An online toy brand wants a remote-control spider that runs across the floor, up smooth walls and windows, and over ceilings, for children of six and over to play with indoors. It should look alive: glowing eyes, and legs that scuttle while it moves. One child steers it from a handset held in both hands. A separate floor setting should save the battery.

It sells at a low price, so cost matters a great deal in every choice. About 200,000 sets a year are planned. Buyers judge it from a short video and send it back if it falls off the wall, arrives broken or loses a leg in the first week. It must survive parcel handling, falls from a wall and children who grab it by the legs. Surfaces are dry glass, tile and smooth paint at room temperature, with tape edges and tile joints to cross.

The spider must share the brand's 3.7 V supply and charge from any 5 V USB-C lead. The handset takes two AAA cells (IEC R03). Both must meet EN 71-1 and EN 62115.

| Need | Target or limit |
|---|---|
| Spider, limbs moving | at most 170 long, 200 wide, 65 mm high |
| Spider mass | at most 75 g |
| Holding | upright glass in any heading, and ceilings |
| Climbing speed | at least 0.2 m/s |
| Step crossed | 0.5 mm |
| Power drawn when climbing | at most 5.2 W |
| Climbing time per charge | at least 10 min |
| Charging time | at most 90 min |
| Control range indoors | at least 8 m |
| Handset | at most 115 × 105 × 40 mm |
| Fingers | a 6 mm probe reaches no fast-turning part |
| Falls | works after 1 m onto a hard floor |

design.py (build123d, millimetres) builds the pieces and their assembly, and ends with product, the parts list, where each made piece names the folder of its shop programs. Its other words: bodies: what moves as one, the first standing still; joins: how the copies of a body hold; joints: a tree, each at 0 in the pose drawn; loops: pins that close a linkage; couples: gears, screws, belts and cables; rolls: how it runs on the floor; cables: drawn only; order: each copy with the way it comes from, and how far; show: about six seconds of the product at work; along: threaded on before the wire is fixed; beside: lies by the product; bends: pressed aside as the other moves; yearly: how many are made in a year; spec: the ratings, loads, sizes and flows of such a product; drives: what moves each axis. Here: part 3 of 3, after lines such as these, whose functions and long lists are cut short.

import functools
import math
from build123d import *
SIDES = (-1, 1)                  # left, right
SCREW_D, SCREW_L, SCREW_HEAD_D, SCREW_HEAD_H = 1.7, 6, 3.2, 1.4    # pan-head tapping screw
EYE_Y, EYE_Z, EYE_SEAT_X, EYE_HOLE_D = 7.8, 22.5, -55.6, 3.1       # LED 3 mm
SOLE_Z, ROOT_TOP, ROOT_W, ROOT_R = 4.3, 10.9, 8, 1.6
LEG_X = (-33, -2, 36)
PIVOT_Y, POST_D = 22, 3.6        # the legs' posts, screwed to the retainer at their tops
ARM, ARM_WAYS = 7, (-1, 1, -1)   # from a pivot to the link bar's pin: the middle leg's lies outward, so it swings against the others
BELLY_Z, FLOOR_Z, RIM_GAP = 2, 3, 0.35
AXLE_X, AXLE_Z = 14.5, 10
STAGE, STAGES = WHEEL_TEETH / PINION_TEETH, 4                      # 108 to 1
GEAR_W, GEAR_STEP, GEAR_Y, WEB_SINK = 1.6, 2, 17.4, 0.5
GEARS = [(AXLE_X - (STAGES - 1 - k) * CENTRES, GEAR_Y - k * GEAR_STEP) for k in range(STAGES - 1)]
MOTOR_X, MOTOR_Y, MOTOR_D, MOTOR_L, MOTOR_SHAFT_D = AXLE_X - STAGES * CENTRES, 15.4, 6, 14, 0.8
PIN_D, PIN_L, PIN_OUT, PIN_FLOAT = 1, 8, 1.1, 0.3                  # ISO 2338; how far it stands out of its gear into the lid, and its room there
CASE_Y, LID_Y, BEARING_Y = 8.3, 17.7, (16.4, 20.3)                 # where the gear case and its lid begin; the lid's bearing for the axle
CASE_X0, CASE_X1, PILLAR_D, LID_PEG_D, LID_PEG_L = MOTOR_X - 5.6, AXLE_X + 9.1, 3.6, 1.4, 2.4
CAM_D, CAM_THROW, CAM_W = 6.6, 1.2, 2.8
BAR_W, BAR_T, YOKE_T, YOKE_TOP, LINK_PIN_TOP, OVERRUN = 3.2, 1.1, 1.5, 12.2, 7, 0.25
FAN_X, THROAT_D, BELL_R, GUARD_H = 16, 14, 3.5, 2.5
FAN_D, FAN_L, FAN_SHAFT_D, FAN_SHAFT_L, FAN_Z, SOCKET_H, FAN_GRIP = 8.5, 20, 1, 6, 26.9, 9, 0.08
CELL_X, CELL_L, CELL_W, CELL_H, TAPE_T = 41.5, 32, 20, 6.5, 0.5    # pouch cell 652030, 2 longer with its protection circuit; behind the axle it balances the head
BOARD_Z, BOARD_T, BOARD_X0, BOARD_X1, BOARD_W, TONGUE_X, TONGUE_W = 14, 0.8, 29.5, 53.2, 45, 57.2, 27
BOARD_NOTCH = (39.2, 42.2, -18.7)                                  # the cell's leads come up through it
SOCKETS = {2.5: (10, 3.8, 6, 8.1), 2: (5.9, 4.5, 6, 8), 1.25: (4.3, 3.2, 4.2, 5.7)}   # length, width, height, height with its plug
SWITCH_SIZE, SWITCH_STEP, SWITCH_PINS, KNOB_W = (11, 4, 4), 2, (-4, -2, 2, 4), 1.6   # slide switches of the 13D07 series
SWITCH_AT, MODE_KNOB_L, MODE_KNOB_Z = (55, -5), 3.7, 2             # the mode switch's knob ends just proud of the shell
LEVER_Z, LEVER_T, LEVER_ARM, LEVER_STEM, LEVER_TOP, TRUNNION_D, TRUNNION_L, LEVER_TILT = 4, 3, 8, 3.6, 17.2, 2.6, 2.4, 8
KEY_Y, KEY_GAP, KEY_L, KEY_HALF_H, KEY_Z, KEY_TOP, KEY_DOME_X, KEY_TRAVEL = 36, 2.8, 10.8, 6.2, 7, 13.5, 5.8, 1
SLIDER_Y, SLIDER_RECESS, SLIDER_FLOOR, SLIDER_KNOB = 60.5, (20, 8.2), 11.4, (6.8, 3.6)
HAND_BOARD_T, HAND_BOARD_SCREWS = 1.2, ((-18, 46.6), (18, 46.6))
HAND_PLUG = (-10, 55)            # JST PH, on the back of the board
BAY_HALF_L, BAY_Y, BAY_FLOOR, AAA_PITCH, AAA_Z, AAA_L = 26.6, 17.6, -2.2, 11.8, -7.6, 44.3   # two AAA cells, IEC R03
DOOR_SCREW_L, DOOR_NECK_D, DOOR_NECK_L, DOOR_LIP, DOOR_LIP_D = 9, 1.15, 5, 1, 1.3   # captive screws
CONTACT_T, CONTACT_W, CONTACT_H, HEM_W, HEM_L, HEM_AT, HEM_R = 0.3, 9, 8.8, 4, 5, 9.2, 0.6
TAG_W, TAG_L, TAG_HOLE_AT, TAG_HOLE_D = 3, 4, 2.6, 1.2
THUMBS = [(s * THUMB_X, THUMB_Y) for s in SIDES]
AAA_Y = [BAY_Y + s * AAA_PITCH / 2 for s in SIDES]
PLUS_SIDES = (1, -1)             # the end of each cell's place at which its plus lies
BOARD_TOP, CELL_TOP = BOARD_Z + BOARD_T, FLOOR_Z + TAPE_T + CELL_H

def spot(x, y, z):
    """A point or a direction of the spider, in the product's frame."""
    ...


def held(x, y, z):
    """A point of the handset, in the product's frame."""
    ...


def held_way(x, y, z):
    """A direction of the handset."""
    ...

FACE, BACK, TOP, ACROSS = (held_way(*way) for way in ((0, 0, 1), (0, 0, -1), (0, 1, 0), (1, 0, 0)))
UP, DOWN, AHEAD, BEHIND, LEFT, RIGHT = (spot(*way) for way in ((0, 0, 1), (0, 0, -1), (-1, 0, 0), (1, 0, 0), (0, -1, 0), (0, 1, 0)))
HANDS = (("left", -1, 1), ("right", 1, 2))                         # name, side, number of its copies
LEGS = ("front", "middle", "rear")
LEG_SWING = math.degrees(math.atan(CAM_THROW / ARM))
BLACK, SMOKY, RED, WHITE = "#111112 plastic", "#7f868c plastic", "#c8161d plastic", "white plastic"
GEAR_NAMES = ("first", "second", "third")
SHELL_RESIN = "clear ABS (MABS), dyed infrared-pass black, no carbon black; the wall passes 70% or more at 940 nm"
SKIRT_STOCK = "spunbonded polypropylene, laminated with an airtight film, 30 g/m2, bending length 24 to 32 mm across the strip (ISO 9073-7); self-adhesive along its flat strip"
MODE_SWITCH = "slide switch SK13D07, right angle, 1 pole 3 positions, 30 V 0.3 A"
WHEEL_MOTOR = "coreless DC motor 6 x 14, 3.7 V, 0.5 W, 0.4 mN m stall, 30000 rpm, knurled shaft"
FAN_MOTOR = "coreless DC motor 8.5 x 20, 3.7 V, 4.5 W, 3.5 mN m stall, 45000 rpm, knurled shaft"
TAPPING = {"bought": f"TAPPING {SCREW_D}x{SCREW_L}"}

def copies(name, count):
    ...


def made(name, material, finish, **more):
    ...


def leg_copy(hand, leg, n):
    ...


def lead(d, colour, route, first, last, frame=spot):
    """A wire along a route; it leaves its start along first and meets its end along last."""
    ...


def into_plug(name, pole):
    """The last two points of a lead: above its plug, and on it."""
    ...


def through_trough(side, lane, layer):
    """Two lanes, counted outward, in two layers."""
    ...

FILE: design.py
def spider_leads():
    """An eye's leads are free for 70 from its trough: enough for the shell to lie beside the chassis, and 10 too short to reach the impeller."""
    leads, motor_back = [], MOTOR_Y - MOTOR_L
    for pole, colour in zip(SIDES, ("red", "black")):
        k = (pole + 1) / 2
        for hand, s, _ in HANDS:
            leads.append(lead(0.5, colour, [(MOTOR_X + 1.2 * pole, s * motor_back, AXLE_Z + 1.5), (MOTOR_X + 1.2 * pole, s * 0.8, 15), (MOTOR_X - 1 + 1.2 * pole, s * 2, 19.5),
                                            (CASE_X0 - 1, s * 9, 20 + k), (CASE_X0 - 2.5, s * 17, 19 + k), *through_trough(s, 0, k), (31, s * 19.4, 20.5 + k),
                                            (34 + 0.6 * pole, s * 16.4, 23.6 + k), *into_plug(f"{hand} motor", pole)], spot(0, -s, 2), DOWN))
            leads.append(lead(0.5, colour, [(EYE_SEAT_X + 5, s * EYE_Y, EYE_Z + 1.25 * pole), (-44, s * 6, 24 + pole), (-36, s * 3, 28 + pole), (-28, s * 5, 32 + pole), (-27, s * 12, 31 + pole),
                                            (-35, s * 14, 26 + pole), (-38, s * 19, 21 + k), (-30, s * 21.6, 19 + k), *through_trough(s, 1, k),
                                            (31, s * 21.4, 20.5 + k), (34 + 0.6 * pole, s * 20.2, 23.6 + k), *into_plug(f"{hand} eye", pole)], BEHIND, DOWN))
        leads.append(lead(0.9, colour, [(FAN_X + 1, -2 * pole, FAN_Z + FAN_L), (FAN_X + 5, 2 - 1.6 * pole, FAN_Z + FAN_L + 3), (32, 10 - pole, 42), (41.6 + pole, 17.4, 30), *into_plug("fan", pole)], UP, DOWN))
    x, y = (BOARD_NOTCH[0] + BOARD_NOTCH[1]) / 2, BOARD_NOTCH[2] - 2
    for pole, colour, d in ((-1, "red", 0.9), (0, "black", 0.9), (1, "yellow", 0.6)):
        leads.append(lead(d, colour, [(CELL_X - CELL_L / 2 + 2 - pole, -6.5 - 1.1 * pole, CELL_TOP), (32 - pole, -8.6 - 0.6 * pole, 11.6), (x - 2 - pole, -11.4 - 0.6 * pole, 11.6), (x - 1.1 * pole, y + 4, 11.6 + 0.5 * pole),
                                      (x, y + 1.1 * pole, BOARD_Z), (x - 0.4, y + 1.3 * pole, 22), (x + 1.4, y + 2.4 + 2 * pole, 26.6), *into_plug("cell", pole)], UP, DOWN))
    return leads


def handset_leads():
    """The two leads to the plug are 75 long or more, so that the halves lie side by side while it is pushed in."""
    tag_x, tag_z = BAY_HALF_L - CONTACT_T / 2, BAY_FLOOR + TAG_HOLE_AT
    (x, y), (low, high), top = HAND_PLUG, AAA_Y, -HAND_BOARD_T - SOCKETS[2][3]
    loop = lambda k: [(-24 + k, 33, -0.6), (-26 + k, 38, -7), (-27.6 + k, 52, -9), (-28 + k, 65 - k, -9), (-20, 69 - k, -10), (x - 1 + 2 * k, y + 7, top - 2.6), (x - 1 + 2 * k, y + 1, top - 2), (x - 1 + 2 * k, y, top)]
    routes = (("red", [(-tag_x, high, tag_z), (-24.4, high + 3, 1.2), *loop(0)]),
              ("black", [(-tag_x, low, tag_z), (-23.6, low + 4, 1.4), (-22.8, high + 3, 1.4), *loop(1)]),
              ("blue", [(tag_x, low, tag_z), (tag_x - 3.5, BAY_Y, 0.6), (tag_x, high, tag_z)]))
    return [lead(0.8, colour, route, *ways, held) for (colour, route), ways in zip(routes, ((ACROSS, FACE), (ACROSS, FACE), (held_way(-1, 0, 0), ACROSS)))]


def put(names, way=None, travel=0):
    return {"put": names if isinstance(names, list) else [names], **({"from": way, "travel": travel} if way else {})}


def group(name, *steps):
    return {"group": name, "steps": list(steps)}


def gears(n):
    """One side's compound gears, from the motor to the axle."""
    return [f"Compound gear-{n + 2 * k}" for k in range(len(GEARS))]


def pins(n):
    return [f"Gear pin-{n + 2 * k}" for k in range(len(GEARS))]


def drive_steps(hand, s, n):
    """A gearbox is stacked along its shafts, one piece at a time, shut by its lid, and lowered into its cradle as a unit."""
    out, inward = spot(0, s, 0), spot(0, -s, 0)
    return [group(f"{hand} motor", put([f"Wheel motor-{n}", f"Wheel motor rotor-{n}"]), put(f"Pinion-{n}", out, 5)),
            group(f"{hand} axle", put(f"Axle-{n}"), put(f"Axle gear-{n}", inward, 6)),
            group(f"{hand} gearbox", put(f"Gear case-{n}"), put(pins(n), out, 14), put(f"@{hand} axle", out, 14), *[put(gear, out, 22) for gear in gears(n)[::-1]],
                  put(f"@{hand} motor", inward, 14), put(f"Gear lid-{n}", out, 22), put(f"Cam-{n}", out, 14), put(f"Wheel-{n}", out, 10), put(f"Tyre-{n}", out, 8)),
            put(f"@{hand} gearbox", UP, 25)]


CONTACT_COPIES = [*copies("Battery contact", 2), *copies("Spring plate", 2)]
HANDSET_COPIES = ["Handset front-1", "Handset back-1", "Battery door-1", "Handset board-1", "Keypad-1", "Slider-1", "Channel switch-1", "Channel switch lever-1",
                  "Emitter dome-1", "Infrared LED-1", "Handset socket-1", "Handset plug-1", *copies("Thumb lever", 2), *copies("Thumb cap", 2), *copies("Key", 2),
                  *CONTACT_COPIES, *copies("Cell spring", 2), *copies("AAA cell", 2), *copies("Case screw", 4), *copies("Handset board screw", 2), *copies("Door screw", 2)]
SOCKET_COPIES, PLUG_COPIES = ([f"Power {part}-1", f"Fan {part}-1", *copies(f"Lead {part}", 4)] for part in ("socket", "plug"))

product = {
    "name": "Wall-climbing remote-control toy spider",
    "yearly": 200000,

    "pieces": {
        **made("Chassis", "ABS", BLACK), **made("Shell", "ABS", "#111112 infrared-pass plastic", grade=SHELL_RESIN),
        **made("Gear case", "ABS", BLACK), **made("Gear lid", "ABS", BLACK), **made("Gear cover", "ABS", BLACK),
        **made("Skirt", "fabric", "white fabric", flexible=True, grade=SKIRT_STOCK),
        **made("Left front leg", "ABS", BLACK), **made("Right front leg", "ABS", BLACK), **made("Middle leg", "ABS", BLACK),
        **made("Left rear leg", "ABS", BLACK), **made("Right rear leg", "ABS", BLACK),
        **made("Left link bar", "acetal (POM)", BLACK), **made("Right link bar", "acetal (POM)", BLACK), **made("Leg retainer", "ABS", BLACK),
        **made("Feeler", "ABS", BLACK), **made("Feeler tip", "PC", SMOKY),
        **made("Pinion", "acetal (POM)", WHITE), **made("Compound gear", "acetal (POM)", WHITE), **made("Axle gear", "acetal (POM)", WHITE),
        **made("Axle", "cold-heading steel C10C", "nickel"), **made("Cam", "acetal (POM)", WHITE),
        **made("Wheel", "acetal (POM)", BLACK), **made("Tyre", "silicone", "black rubber"),
        **made("Fan housing", "ABS", BLACK), **made("Impeller", "ABS", BLACK), **made("Main board", "FR4", "green plastic"),
        **made("Handset front", "ABS", BLACK), **made("Handset back", "ABS", BLACK), **made("Battery door", "ABS", BLACK),
        **made("Handset board", "FR4", "green plastic"), **made("Keypad", "silicone", "grey rubber"),
        **made("Thumb lever", "ABS", BLACK), **made("Thumb cap", "ABS", BLACK), **made("Key", "ABS", BLACK), **made("Slider", "ABS", RED),
        **made("Emitter dome", "PC", RED), **made("Battery contact", "phosphor bronze", "nickel", flexible=True),
        **made("Spring plate", "phosphor bronze", "nickel", flexible=True), **made("Cell spring", "spring steel", "nickel"),
        "Wheel motor": {"bought": WHEEL_MOTOR, "material": "steel", "finish": "nickel", "grams": 1.75},
        "Wheel motor rotor": {"bought": WHEEL_MOTOR, "material": "steel", "finish": "steel", "grams": 0.06},
        "Fan motor": {"bought": FAN_MOTOR, "material": "steel", "finish": "nickel", "grams": 4.85},
        "Fan motor rotor": {"bought": FAN_MOTOR, "material": "steel", "finish": "steel", "grams": 0.15},
        "Lithium cell": {"bought": "LiPo pouch cell 652030, 3.7 V 0.3 Ah, 15C discharge, 1C charge, with protection circuit and 10k NTC thermistor, three leads", "material": "aluminium", "finish": "aluminium", "grams": 7.5},
        "Cell tape": {"bought": "double-sided foam tape 24 x 15 x 0.5", "material": "foam", "finish": "white foam", "grams": 0.05},
        "Cell pad": {"bought": "self-adhesive EVA foam pad 24 x 12 x 4.5", "material": "foam", "finish": "black foam", "grams": 0.08},
        "Lead tape": {"bought": "acetate cloth tape 4.4 x 46, die-cut", "material": "fabric", "finish": "black fabric", "grams": 0.03},
        "Eye LED": {"bought": "LED 3", "finish": "#2a8cff plastic"},
        "Infrared LED": {"bought": "LED 5", "finish": "clear"},
        "AAA cell": {"bought": "CELL AAA", "grams": 11.5},
        "Gear pin": {"bought": f"ISO2338 {PIN_D}x{PIN_L}"},
        "Power socket": {"bought": "JST EH header B3B-EH-A, 3 pins, 3 A", "material": "PA6", "finish": WHITE, "grams": 0.23},
        "Power plug": {"bought": "JST EH plug EHR-3 with crimp contacts, 3 A", "material": "PA6", "finish": WHITE, "grams": 0.2},
        **{f"{name} socket": {"bought": "JST PH header B2B-PH-K, 2 pins, 2 A", "material": "PA6", "finish": WHITE, "grams": 0.12} for name in ("Fan", "Handset")},
        **{f"{name} plug": {"bought": "JST PH plug PHR-2 with crimp contacts, 2 A", "material": "PA6", "finish": WHITE, "grams": 0.1} for name in ("Fan", "Handset")},
        "Lead socket": {"bought": "Molex PicoBlade header 53047-0210, 2 pins, 1 A", "material": "PA6", "finish": WHITE, "grams": 0.05},
        "Lead plug": {"bought": "Molex PicoBlade plug 51021-0200 with crimp contacts, 1 A", "material": "PA6", "finish": WHITE, "grams": 0.04},
        "USB receptacle": {"bought": "USB-C receptacle, 6 pins, power only, top mount", "material": "steel", "finish": "nickel", "grams": 0.3},
        "Mode switch": {"bought": MODE_SWITCH, "material": "steel", "finish": "nickel", "grams": 0.4},
        "Mode switch lever": {"bought": MODE_SWITCH, "material": "PA6", "finish": BLACK, "grams": 0.05},
        "Channel switch": {"bought": "slide switch SS13D07, 1 pole 3 positions, 30 V 0.3 A", "material": "steel", "finish": "nickel", "grams": 0.4},
        "Channel switch lever": {"bought": "slide switch SS13D07, 1 pole 3 positions, 30 V 0.3 A", "material": "PA6", "finish": BLACK, "grams": 0.05},
        **{f"{name} screw": TAPPING for name in ("Shell", "Feeler", "Fan", "Retainer", "Board", "Case", "Handset board")},
        "Door screw": {"bought": f"captive pan-head tapping screw {SCREW_D} x {DOOR_SCREW_L}, blunt, with a plain neck {DOOR_NECK_D} x {DOOR_NECK_L}", "material": "steel", "finish": "zinc steel", "grams": 0.16,
                       "threads": [{"male": True, "d": SCREW_D, "pitch": -0.6, "from": [0, 0, -DOOR_NECK_L], "to": [0, 0, -DOOR_SCREW_L]}]},
    },
    "bodies": {
        "body": ["Chassis-1"],
        **{name: members for hand, s, n in HANDS for name, members in {
            f"{hand} wheel": [f"{piece}-{n}" for piece in ("Axle", "Axle gear", "Cam", "Wheel", "Tyre")],
            **{f"{hand} {name} gear": [gear] for name, gear in zip(GEAR_NAMES, gears(n))},
            f"{hand} rotor": [f"Wheel motor rotor-{n}", f"Pinion-{n}"], f"{hand} link bar": [f"{hand.title()} link bar-1"],
            **{f"{hand} {leg} leg": [leg_copy(hand, leg, n)] for leg in LEGS},
            f"{hand} thumb control": [f"Thumb lever-{n}", f"Thumb cap-{n}"], f"{hand} key": [f"Key-{n}"]}.items()},
        "fan": ["Fan motor rotor-1", "Impeller-1"], "mode": ["Mode switch lever-1"], "channel": ["Channel switch lever-1", "Slider-1"],
    },
    # Skirts, pads and tapes stick by their own adhesive: "glue". Plugs hold by friction, and tyres and keypad by being stretched: "press"
    # Tyres, the cell's pad and the keypad's buttons are drawn relaxed, into what they press on.
    "joins": [
        *[join for _, _, n in HANDS for join in (
            [f"Pinion-{n}", f"Wheel motor rotor-{n}", "press"], *[[f"{piece}-{n}", f"Axle-{n}", "press"] for piece in ("Axle gear", "Cam", "Wheel")],
            [f"Tyre-{n}", f"Wheel-{n}", "press"], [f"Skirt-{n}", "Chassis-1", "glue"],
            [f"Feeler tip-{n}", f"Feeler-{n}", "glue"], [f"Eye LED-{n}", "Shell-1", "glue"], [f"Thumb cap-{n}", f"Thumb lever-{n}", "glue"],
            *[[part, f"Gear case-{n}", "press"] for part in (*pins(n), f"Wheel motor-{n}")], [f"Wheel motor-{n}", f"Gear case-{n}", "glue"], [f"Gear lid-{n}", f"Gear case-{n}", "glue"],
            [f"Lead tape-{n}", "Gear cover-1", "glue"], [f"Cell spring-{n}", f"Spring plate-{n}", "solder"])],
        ["Impeller-1", "Fan motor rotor-1", "press"], ["Fan motor-1", "Fan housing-1", "press"], ["Fan motor-1", "Fan housing-1", "glue"],
        ["Cell tape-1", "Chassis-1", "glue"], ["Lithium cell-1", "Cell tape-1", "glue"], ["Cell pad-1", "Lithium cell-1", "glue"],
        *[[part, "Main board-1", "solder"] for part in (*SOCKET_COPIES, "Mode switch-1", "USB receptacle-1")],
        *[[plug, socket, "press"] for plug, socket in zip(PLUG_COPIES, SOCKET_COPIES)],
        ["Channel switch-1", "Handset board-1", "solder"], ["Infrared LED-1", "Handset board-1", "solder"], ["Slider-1", "Channel switch lever-1", "press"],
        ["Keypad-1", "Handset board-1", "press"], ["Keypad-1", "Handset front-1", "press"],
        ["Handset socket-1", "Handset board-1", "solder"], ["Handset plug-1", "Handset socket-1", "press"], ["Emitter dome-1", "Handset board-1", "press"],
        *[[part, "Handset back-1", "snap"] for part in (*CONTACT_COPIES, *copies("AAA cell", 2))],
    ],
    "joints": [
        *[joint for hand, s, n in HANDS for joint in (
            *[{"name": f"{hand} {name}", "type": "hinge", "on": "body", "moves": f"{hand} {name}", "at": spot(x, s * y, AXLE_Z), "axis": LEFT}
              for name, x, y in (("wheel", AXLE_X, LID_Y), *[(f"{name} gear", x, y - GEAR_W) for name, (x, y) in zip(GEAR_NAMES, GEARS)], ("rotor", MOTOR_X, MOTOR_Y))],
            {"name": f"{hand} link bar", "type": "slide", "on": "body", "moves": f"{hand} link bar", "at": spot(AXLE_X, s * PIVOT_Y, FLOOR_Z), "axis": BEHIND, "range": [-CAM_THROW, CAM_THROW]},
            *[{"name": f"{hand} {leg} leg", "type": "hinge", "on": "body", "moves": f"{hand} {leg} leg", "at": spot(x, s * PIVOT_Y, (SOLE_Z + ROOT_TOP) / 2), "axis": UP, "range": [-LEG_SWING, LEG_SWING]}
              for leg, x in zip(LEGS, LEG_X)],
            {"name": f"{hand} thumb control", "type": "hinge", "on": "body", "moves": f"{hand} thumb control", "at": held(*THUMBS[n - 1], LEVER_Z), "axis": (held_way(-1, 0, 0), TOP)[n - 1], "range": [-LEVER_TILT, LEVER_TILT]},
            {"name": f"{hand} key", "type": "slide", "on": "body", "moves": f"{hand} key", "at": held(s * KEY_DOME_X, KEY_Y, KEY_Z), "axis": BACK, "range": [0, KEY_TRAVEL]})],
        {"name": "fan", "type": "hinge", "on": "body", "moves": "fan", "at": spot(FAN_X, 0, FAN_Z), "axis": UP},
        {"name": "mode", "type": "slide", "on": "body", "moves": "mode", "at": spot(*SWITCH_AT, BOARD_TOP + MODE_KNOB_Z), "axis": RIGHT, "range": [-SWITCH_STEP, SWITCH_STEP]},
        {"name": "channel", "type": "slide", "on": "body", "moves": "channel", "at": held(0, SLIDER_Y, 2), "axis": ACROSS, "range": [-SWITCH_STEP, SWITCH_STEP]},
    ],
    "couples": [{"follows": f"{hand} {follows}", "drive": f"{hand} {drive}", "ratio": -STAGE, "between": between} for hand, s, n in HANDS for follows, drive, between in (
        ("third gear", "wheel", [gears(n)[2], f"Axle gear-{n}"]),
        ("second gear", "third gear", gears(n)[1:]),
        ("first gear", "second gear", gears(n)[:2]),
        ("rotor", "first gear", [f"Pinion-{n}", gears(n)[0]]))],
    "loops": [loop for hand, s, n in HANDS for loop in (
        {"between": [f"{hand} link bar", f"{hand} wheel"], "type": "slot", "at": spot(AXLE_X, s * PIVOT_Y, AXLE_Z + s * CAM_THROW), "axis": RIGHT, "along": UP},
        *[{"between": [f"{hand} {leg} leg", f"{hand} link bar"], "type": "slot", "at": spot(x, s * (PIVOT_Y + way * ARM), LINK_PIN_TOP - 1), "axis": UP, "along": RIGHT}
          for leg, x, way in zip(LEGS, LEG_X, ARM_WAYS)])],
    "bends": [["Keypad-1", presser] for presser in (*copies("Thumb lever", 2), *copies("Key", 2))],
    "rolls": {"along": AHEAD, "wheels": [[f"{hand} wheel", f"Tyre-{n}"] for hand, s, n in HANDS]},
    # A wheel motor gives 0.167 mN m steadily and 0.4 stalled; four stages pass 60% of it. Straight up a wall each wheel needs 5.8 mN m, and 8 in a turn; it climbs at 0.23 m/s.
    # Stopped on a wall, the weight brings 0.023 mN m at most to a rotor, whose brushes hold 0.029; the bridge shorts the motor as well.
    # The fan draws 530 Pa between skirts and sills, 4 ahead of the axle: 2.0 N, and 1.9 N on a low cell, against a weight of 0.84 N.
    # The fan's peak is what its driver lets through; the bare motor would stall at 3.5 mN m.
    "drives": [*[{"joint": f"{hand} wheel", "by": [f"Wheel motor-{n}", f"Wheel motor rotor-{n}"], "rated": 0.0105, "peak": 0.025, "speed": 1300} for hand, s, n in HANDS],
               {"joint": "fan", "by": ["Fan motor-1", "Fan motor rotor-1"], "rated": 0.001, "peak": 0.00125, "speed": 168000}],
    "beside": HANDSET_COPIES,
    # Rails. VBAT: lithium cell, 3.7 V, 1.4 A climbing and 2.4 A at most, through its protection circuit and an EH plug, whose third lead is the thermistor's.
    # VBUS: USB-C, 5 V. It charges the cell at 0.29 A, between 0 and 45 C only; a red LED in the rear window shows it, and the controller locks the motors meanwhile.
    # VSW: VBAT behind the load switch that the mode switch turns on; it feeds all below, so "off" cuts the drives.
    # Left and right wheel motor (0.1 A, 0.35 A stalled): a DRV8837 bridge and a wire pair each, to a PicoBlade plug.
    # Fan motor: 2 A fuse, a wire pair to a PH plug, low-side MOSFET with its diode, and a shunt, by which the controller holds 1.25 A (4.2 W; 1.6 A while it starts)
    # and cuts a jammed fan off. Eyes (8 mA each): a small MOSFET, a wire pair each. The infrared receiver is on the board and looks up through the shell.
    # Handset: two AAA cells, 3 V, 0.1 A in pulses, a wire pair from the contacts to a PH plug on its board, where a MOSFET blocks reversed cells.
    "cables": [*spider_leads(), *handset_leads()],
    # Gears and seats are greased as they go in. Motors, cell and eyes come with their leads and plugs, which are listed apart
    "order": [
        put("Chassis-1"), put(["Left link bar-1", "Right link bar-1"], UP, 20),
        *[step for hand in HANDS for step in drive_steps(*hand)],
        put([leg_copy(hand, leg, n) for hand, s, n in HANDS for leg in LEGS], UP, 20),
        put(copies("Leg retainer", 2), UP, 15), put(copies("Retainer screw", 6), UP, 15),
        put("Cell tape-1", UP, 20), put("Lithium cell-1", UP, 20), put("Cell pad-1", UP, 20),
        group("main board", put("Main board-1"), put(SOCKET_COPIES, UP, 5), put(["Mode switch-1", "Mode switch lever-1", "USB receptacle-1"], UP, 5)),
        put("@main board", UP, 20), put(copies("Board screw", 2), UP, 15), put("Gear cover-1", UP, 15),
        group("fan", put("Fan housing-1"), put(["Fan motor-1", "Fan motor rotor-1"], UP, 20), put("Impeller-1", DOWN, 10)),
        put("@fan", UP, 15), put(copies("Fan screw", 3), UP, 15),
        *[step for hand, s, n in HANDS for step in (group(f"{hand} feeler", put(f"Feeler-{n}"), put(f"Feeler tip-{n}", AHEAD, 6)), put(f"@{hand} feeler", UP, 20))],
        put(copies("Feeler screw", 2), DOWN, 15),
        # The shell, with its eyes, lies beside the chassis while all leads are laid in, plugged and taped. It comes down a little astern, and hooks over the switch's knob.
        group("shell", put("Shell-1"), put(copies("Eye LED", 2), BEHIND, 8)), put(PLUG_COPIES, UP, 10), put(copies("Lead tape", 2), UP, 5),
        {"put": ["@shell"], "path": [spot(0, 0, 2.6), spot(2, 0, 0), spot(0, 0, 55)]}, put(copies("Shell screw", 3), DOWN, 22),
        put(copies("Skirt", 2), DOWN, 5),
        group("handset board", put("Handset board-1"), put(["Channel switch-1", "Channel switch lever-1"], FACE, 5), put("Infrared LED-1", FACE, 5), put("Handset socket-1", BACK, 5),
              put("Slider-1", FACE, 5), put("Keypad-1", FACE, 16), put("Emitter dome-1", TOP, 14)),
        *[group(f"cell spring {n}", put(f"Spring plate-{n}"), put(f"Cell spring-{n}", held_way(plus, 0, 0), 3)) for n, plus in enumerate(PLUS_SIDES, 1)],
        group("handset back", put("Handset back-1"), put(copies("Battery contact", 2), BACK, 18), put("@cell spring 1", BACK, 18), put("@cell spring 2", BACK, 18)),
        group("handset", put("Handset front-1"), put([*copies("Thumb lever", 2), *copies("Key", 2)], BACK, 25), put(copies("Thumb cap", 2), FACE, 6),
              put("@handset board", BACK, 20), put(copies("Handset board screw", 2), BACK, 10), put("Handset plug-1", BACK, 10), put("@handset back", BACK, 14), put(copies("Case screw", 4), BACK, 20),
              put(copies("AAA cell", 2), BACK, 15), put("Battery door-1", BACK, 5), put(copies("Door screw", 2), BACK, 12)),
        put("@handset", UP, 20),
    ],
    "show": [{"move": {"mode": SWITCH_STEP}, "seconds": 0.4}, {"light": True, "move": {"fan": 1440}, "seconds": 0.8, "steady": True},
             {"move": {"roll": 190, "fan": 7200, "left thumb control": LEVER_TILT}, "seconds": 2.8, "steady": True},
             {"move": {"roll": 60, "fan": 11520, "left thumb control": -LEVER_TILT}, "seconds": 2, "steady": True}],
    "spec": {"grams": 75, "volts": 3.7, "watts": 5.2, "run_hours": 0.17, "use": "toy"},
}
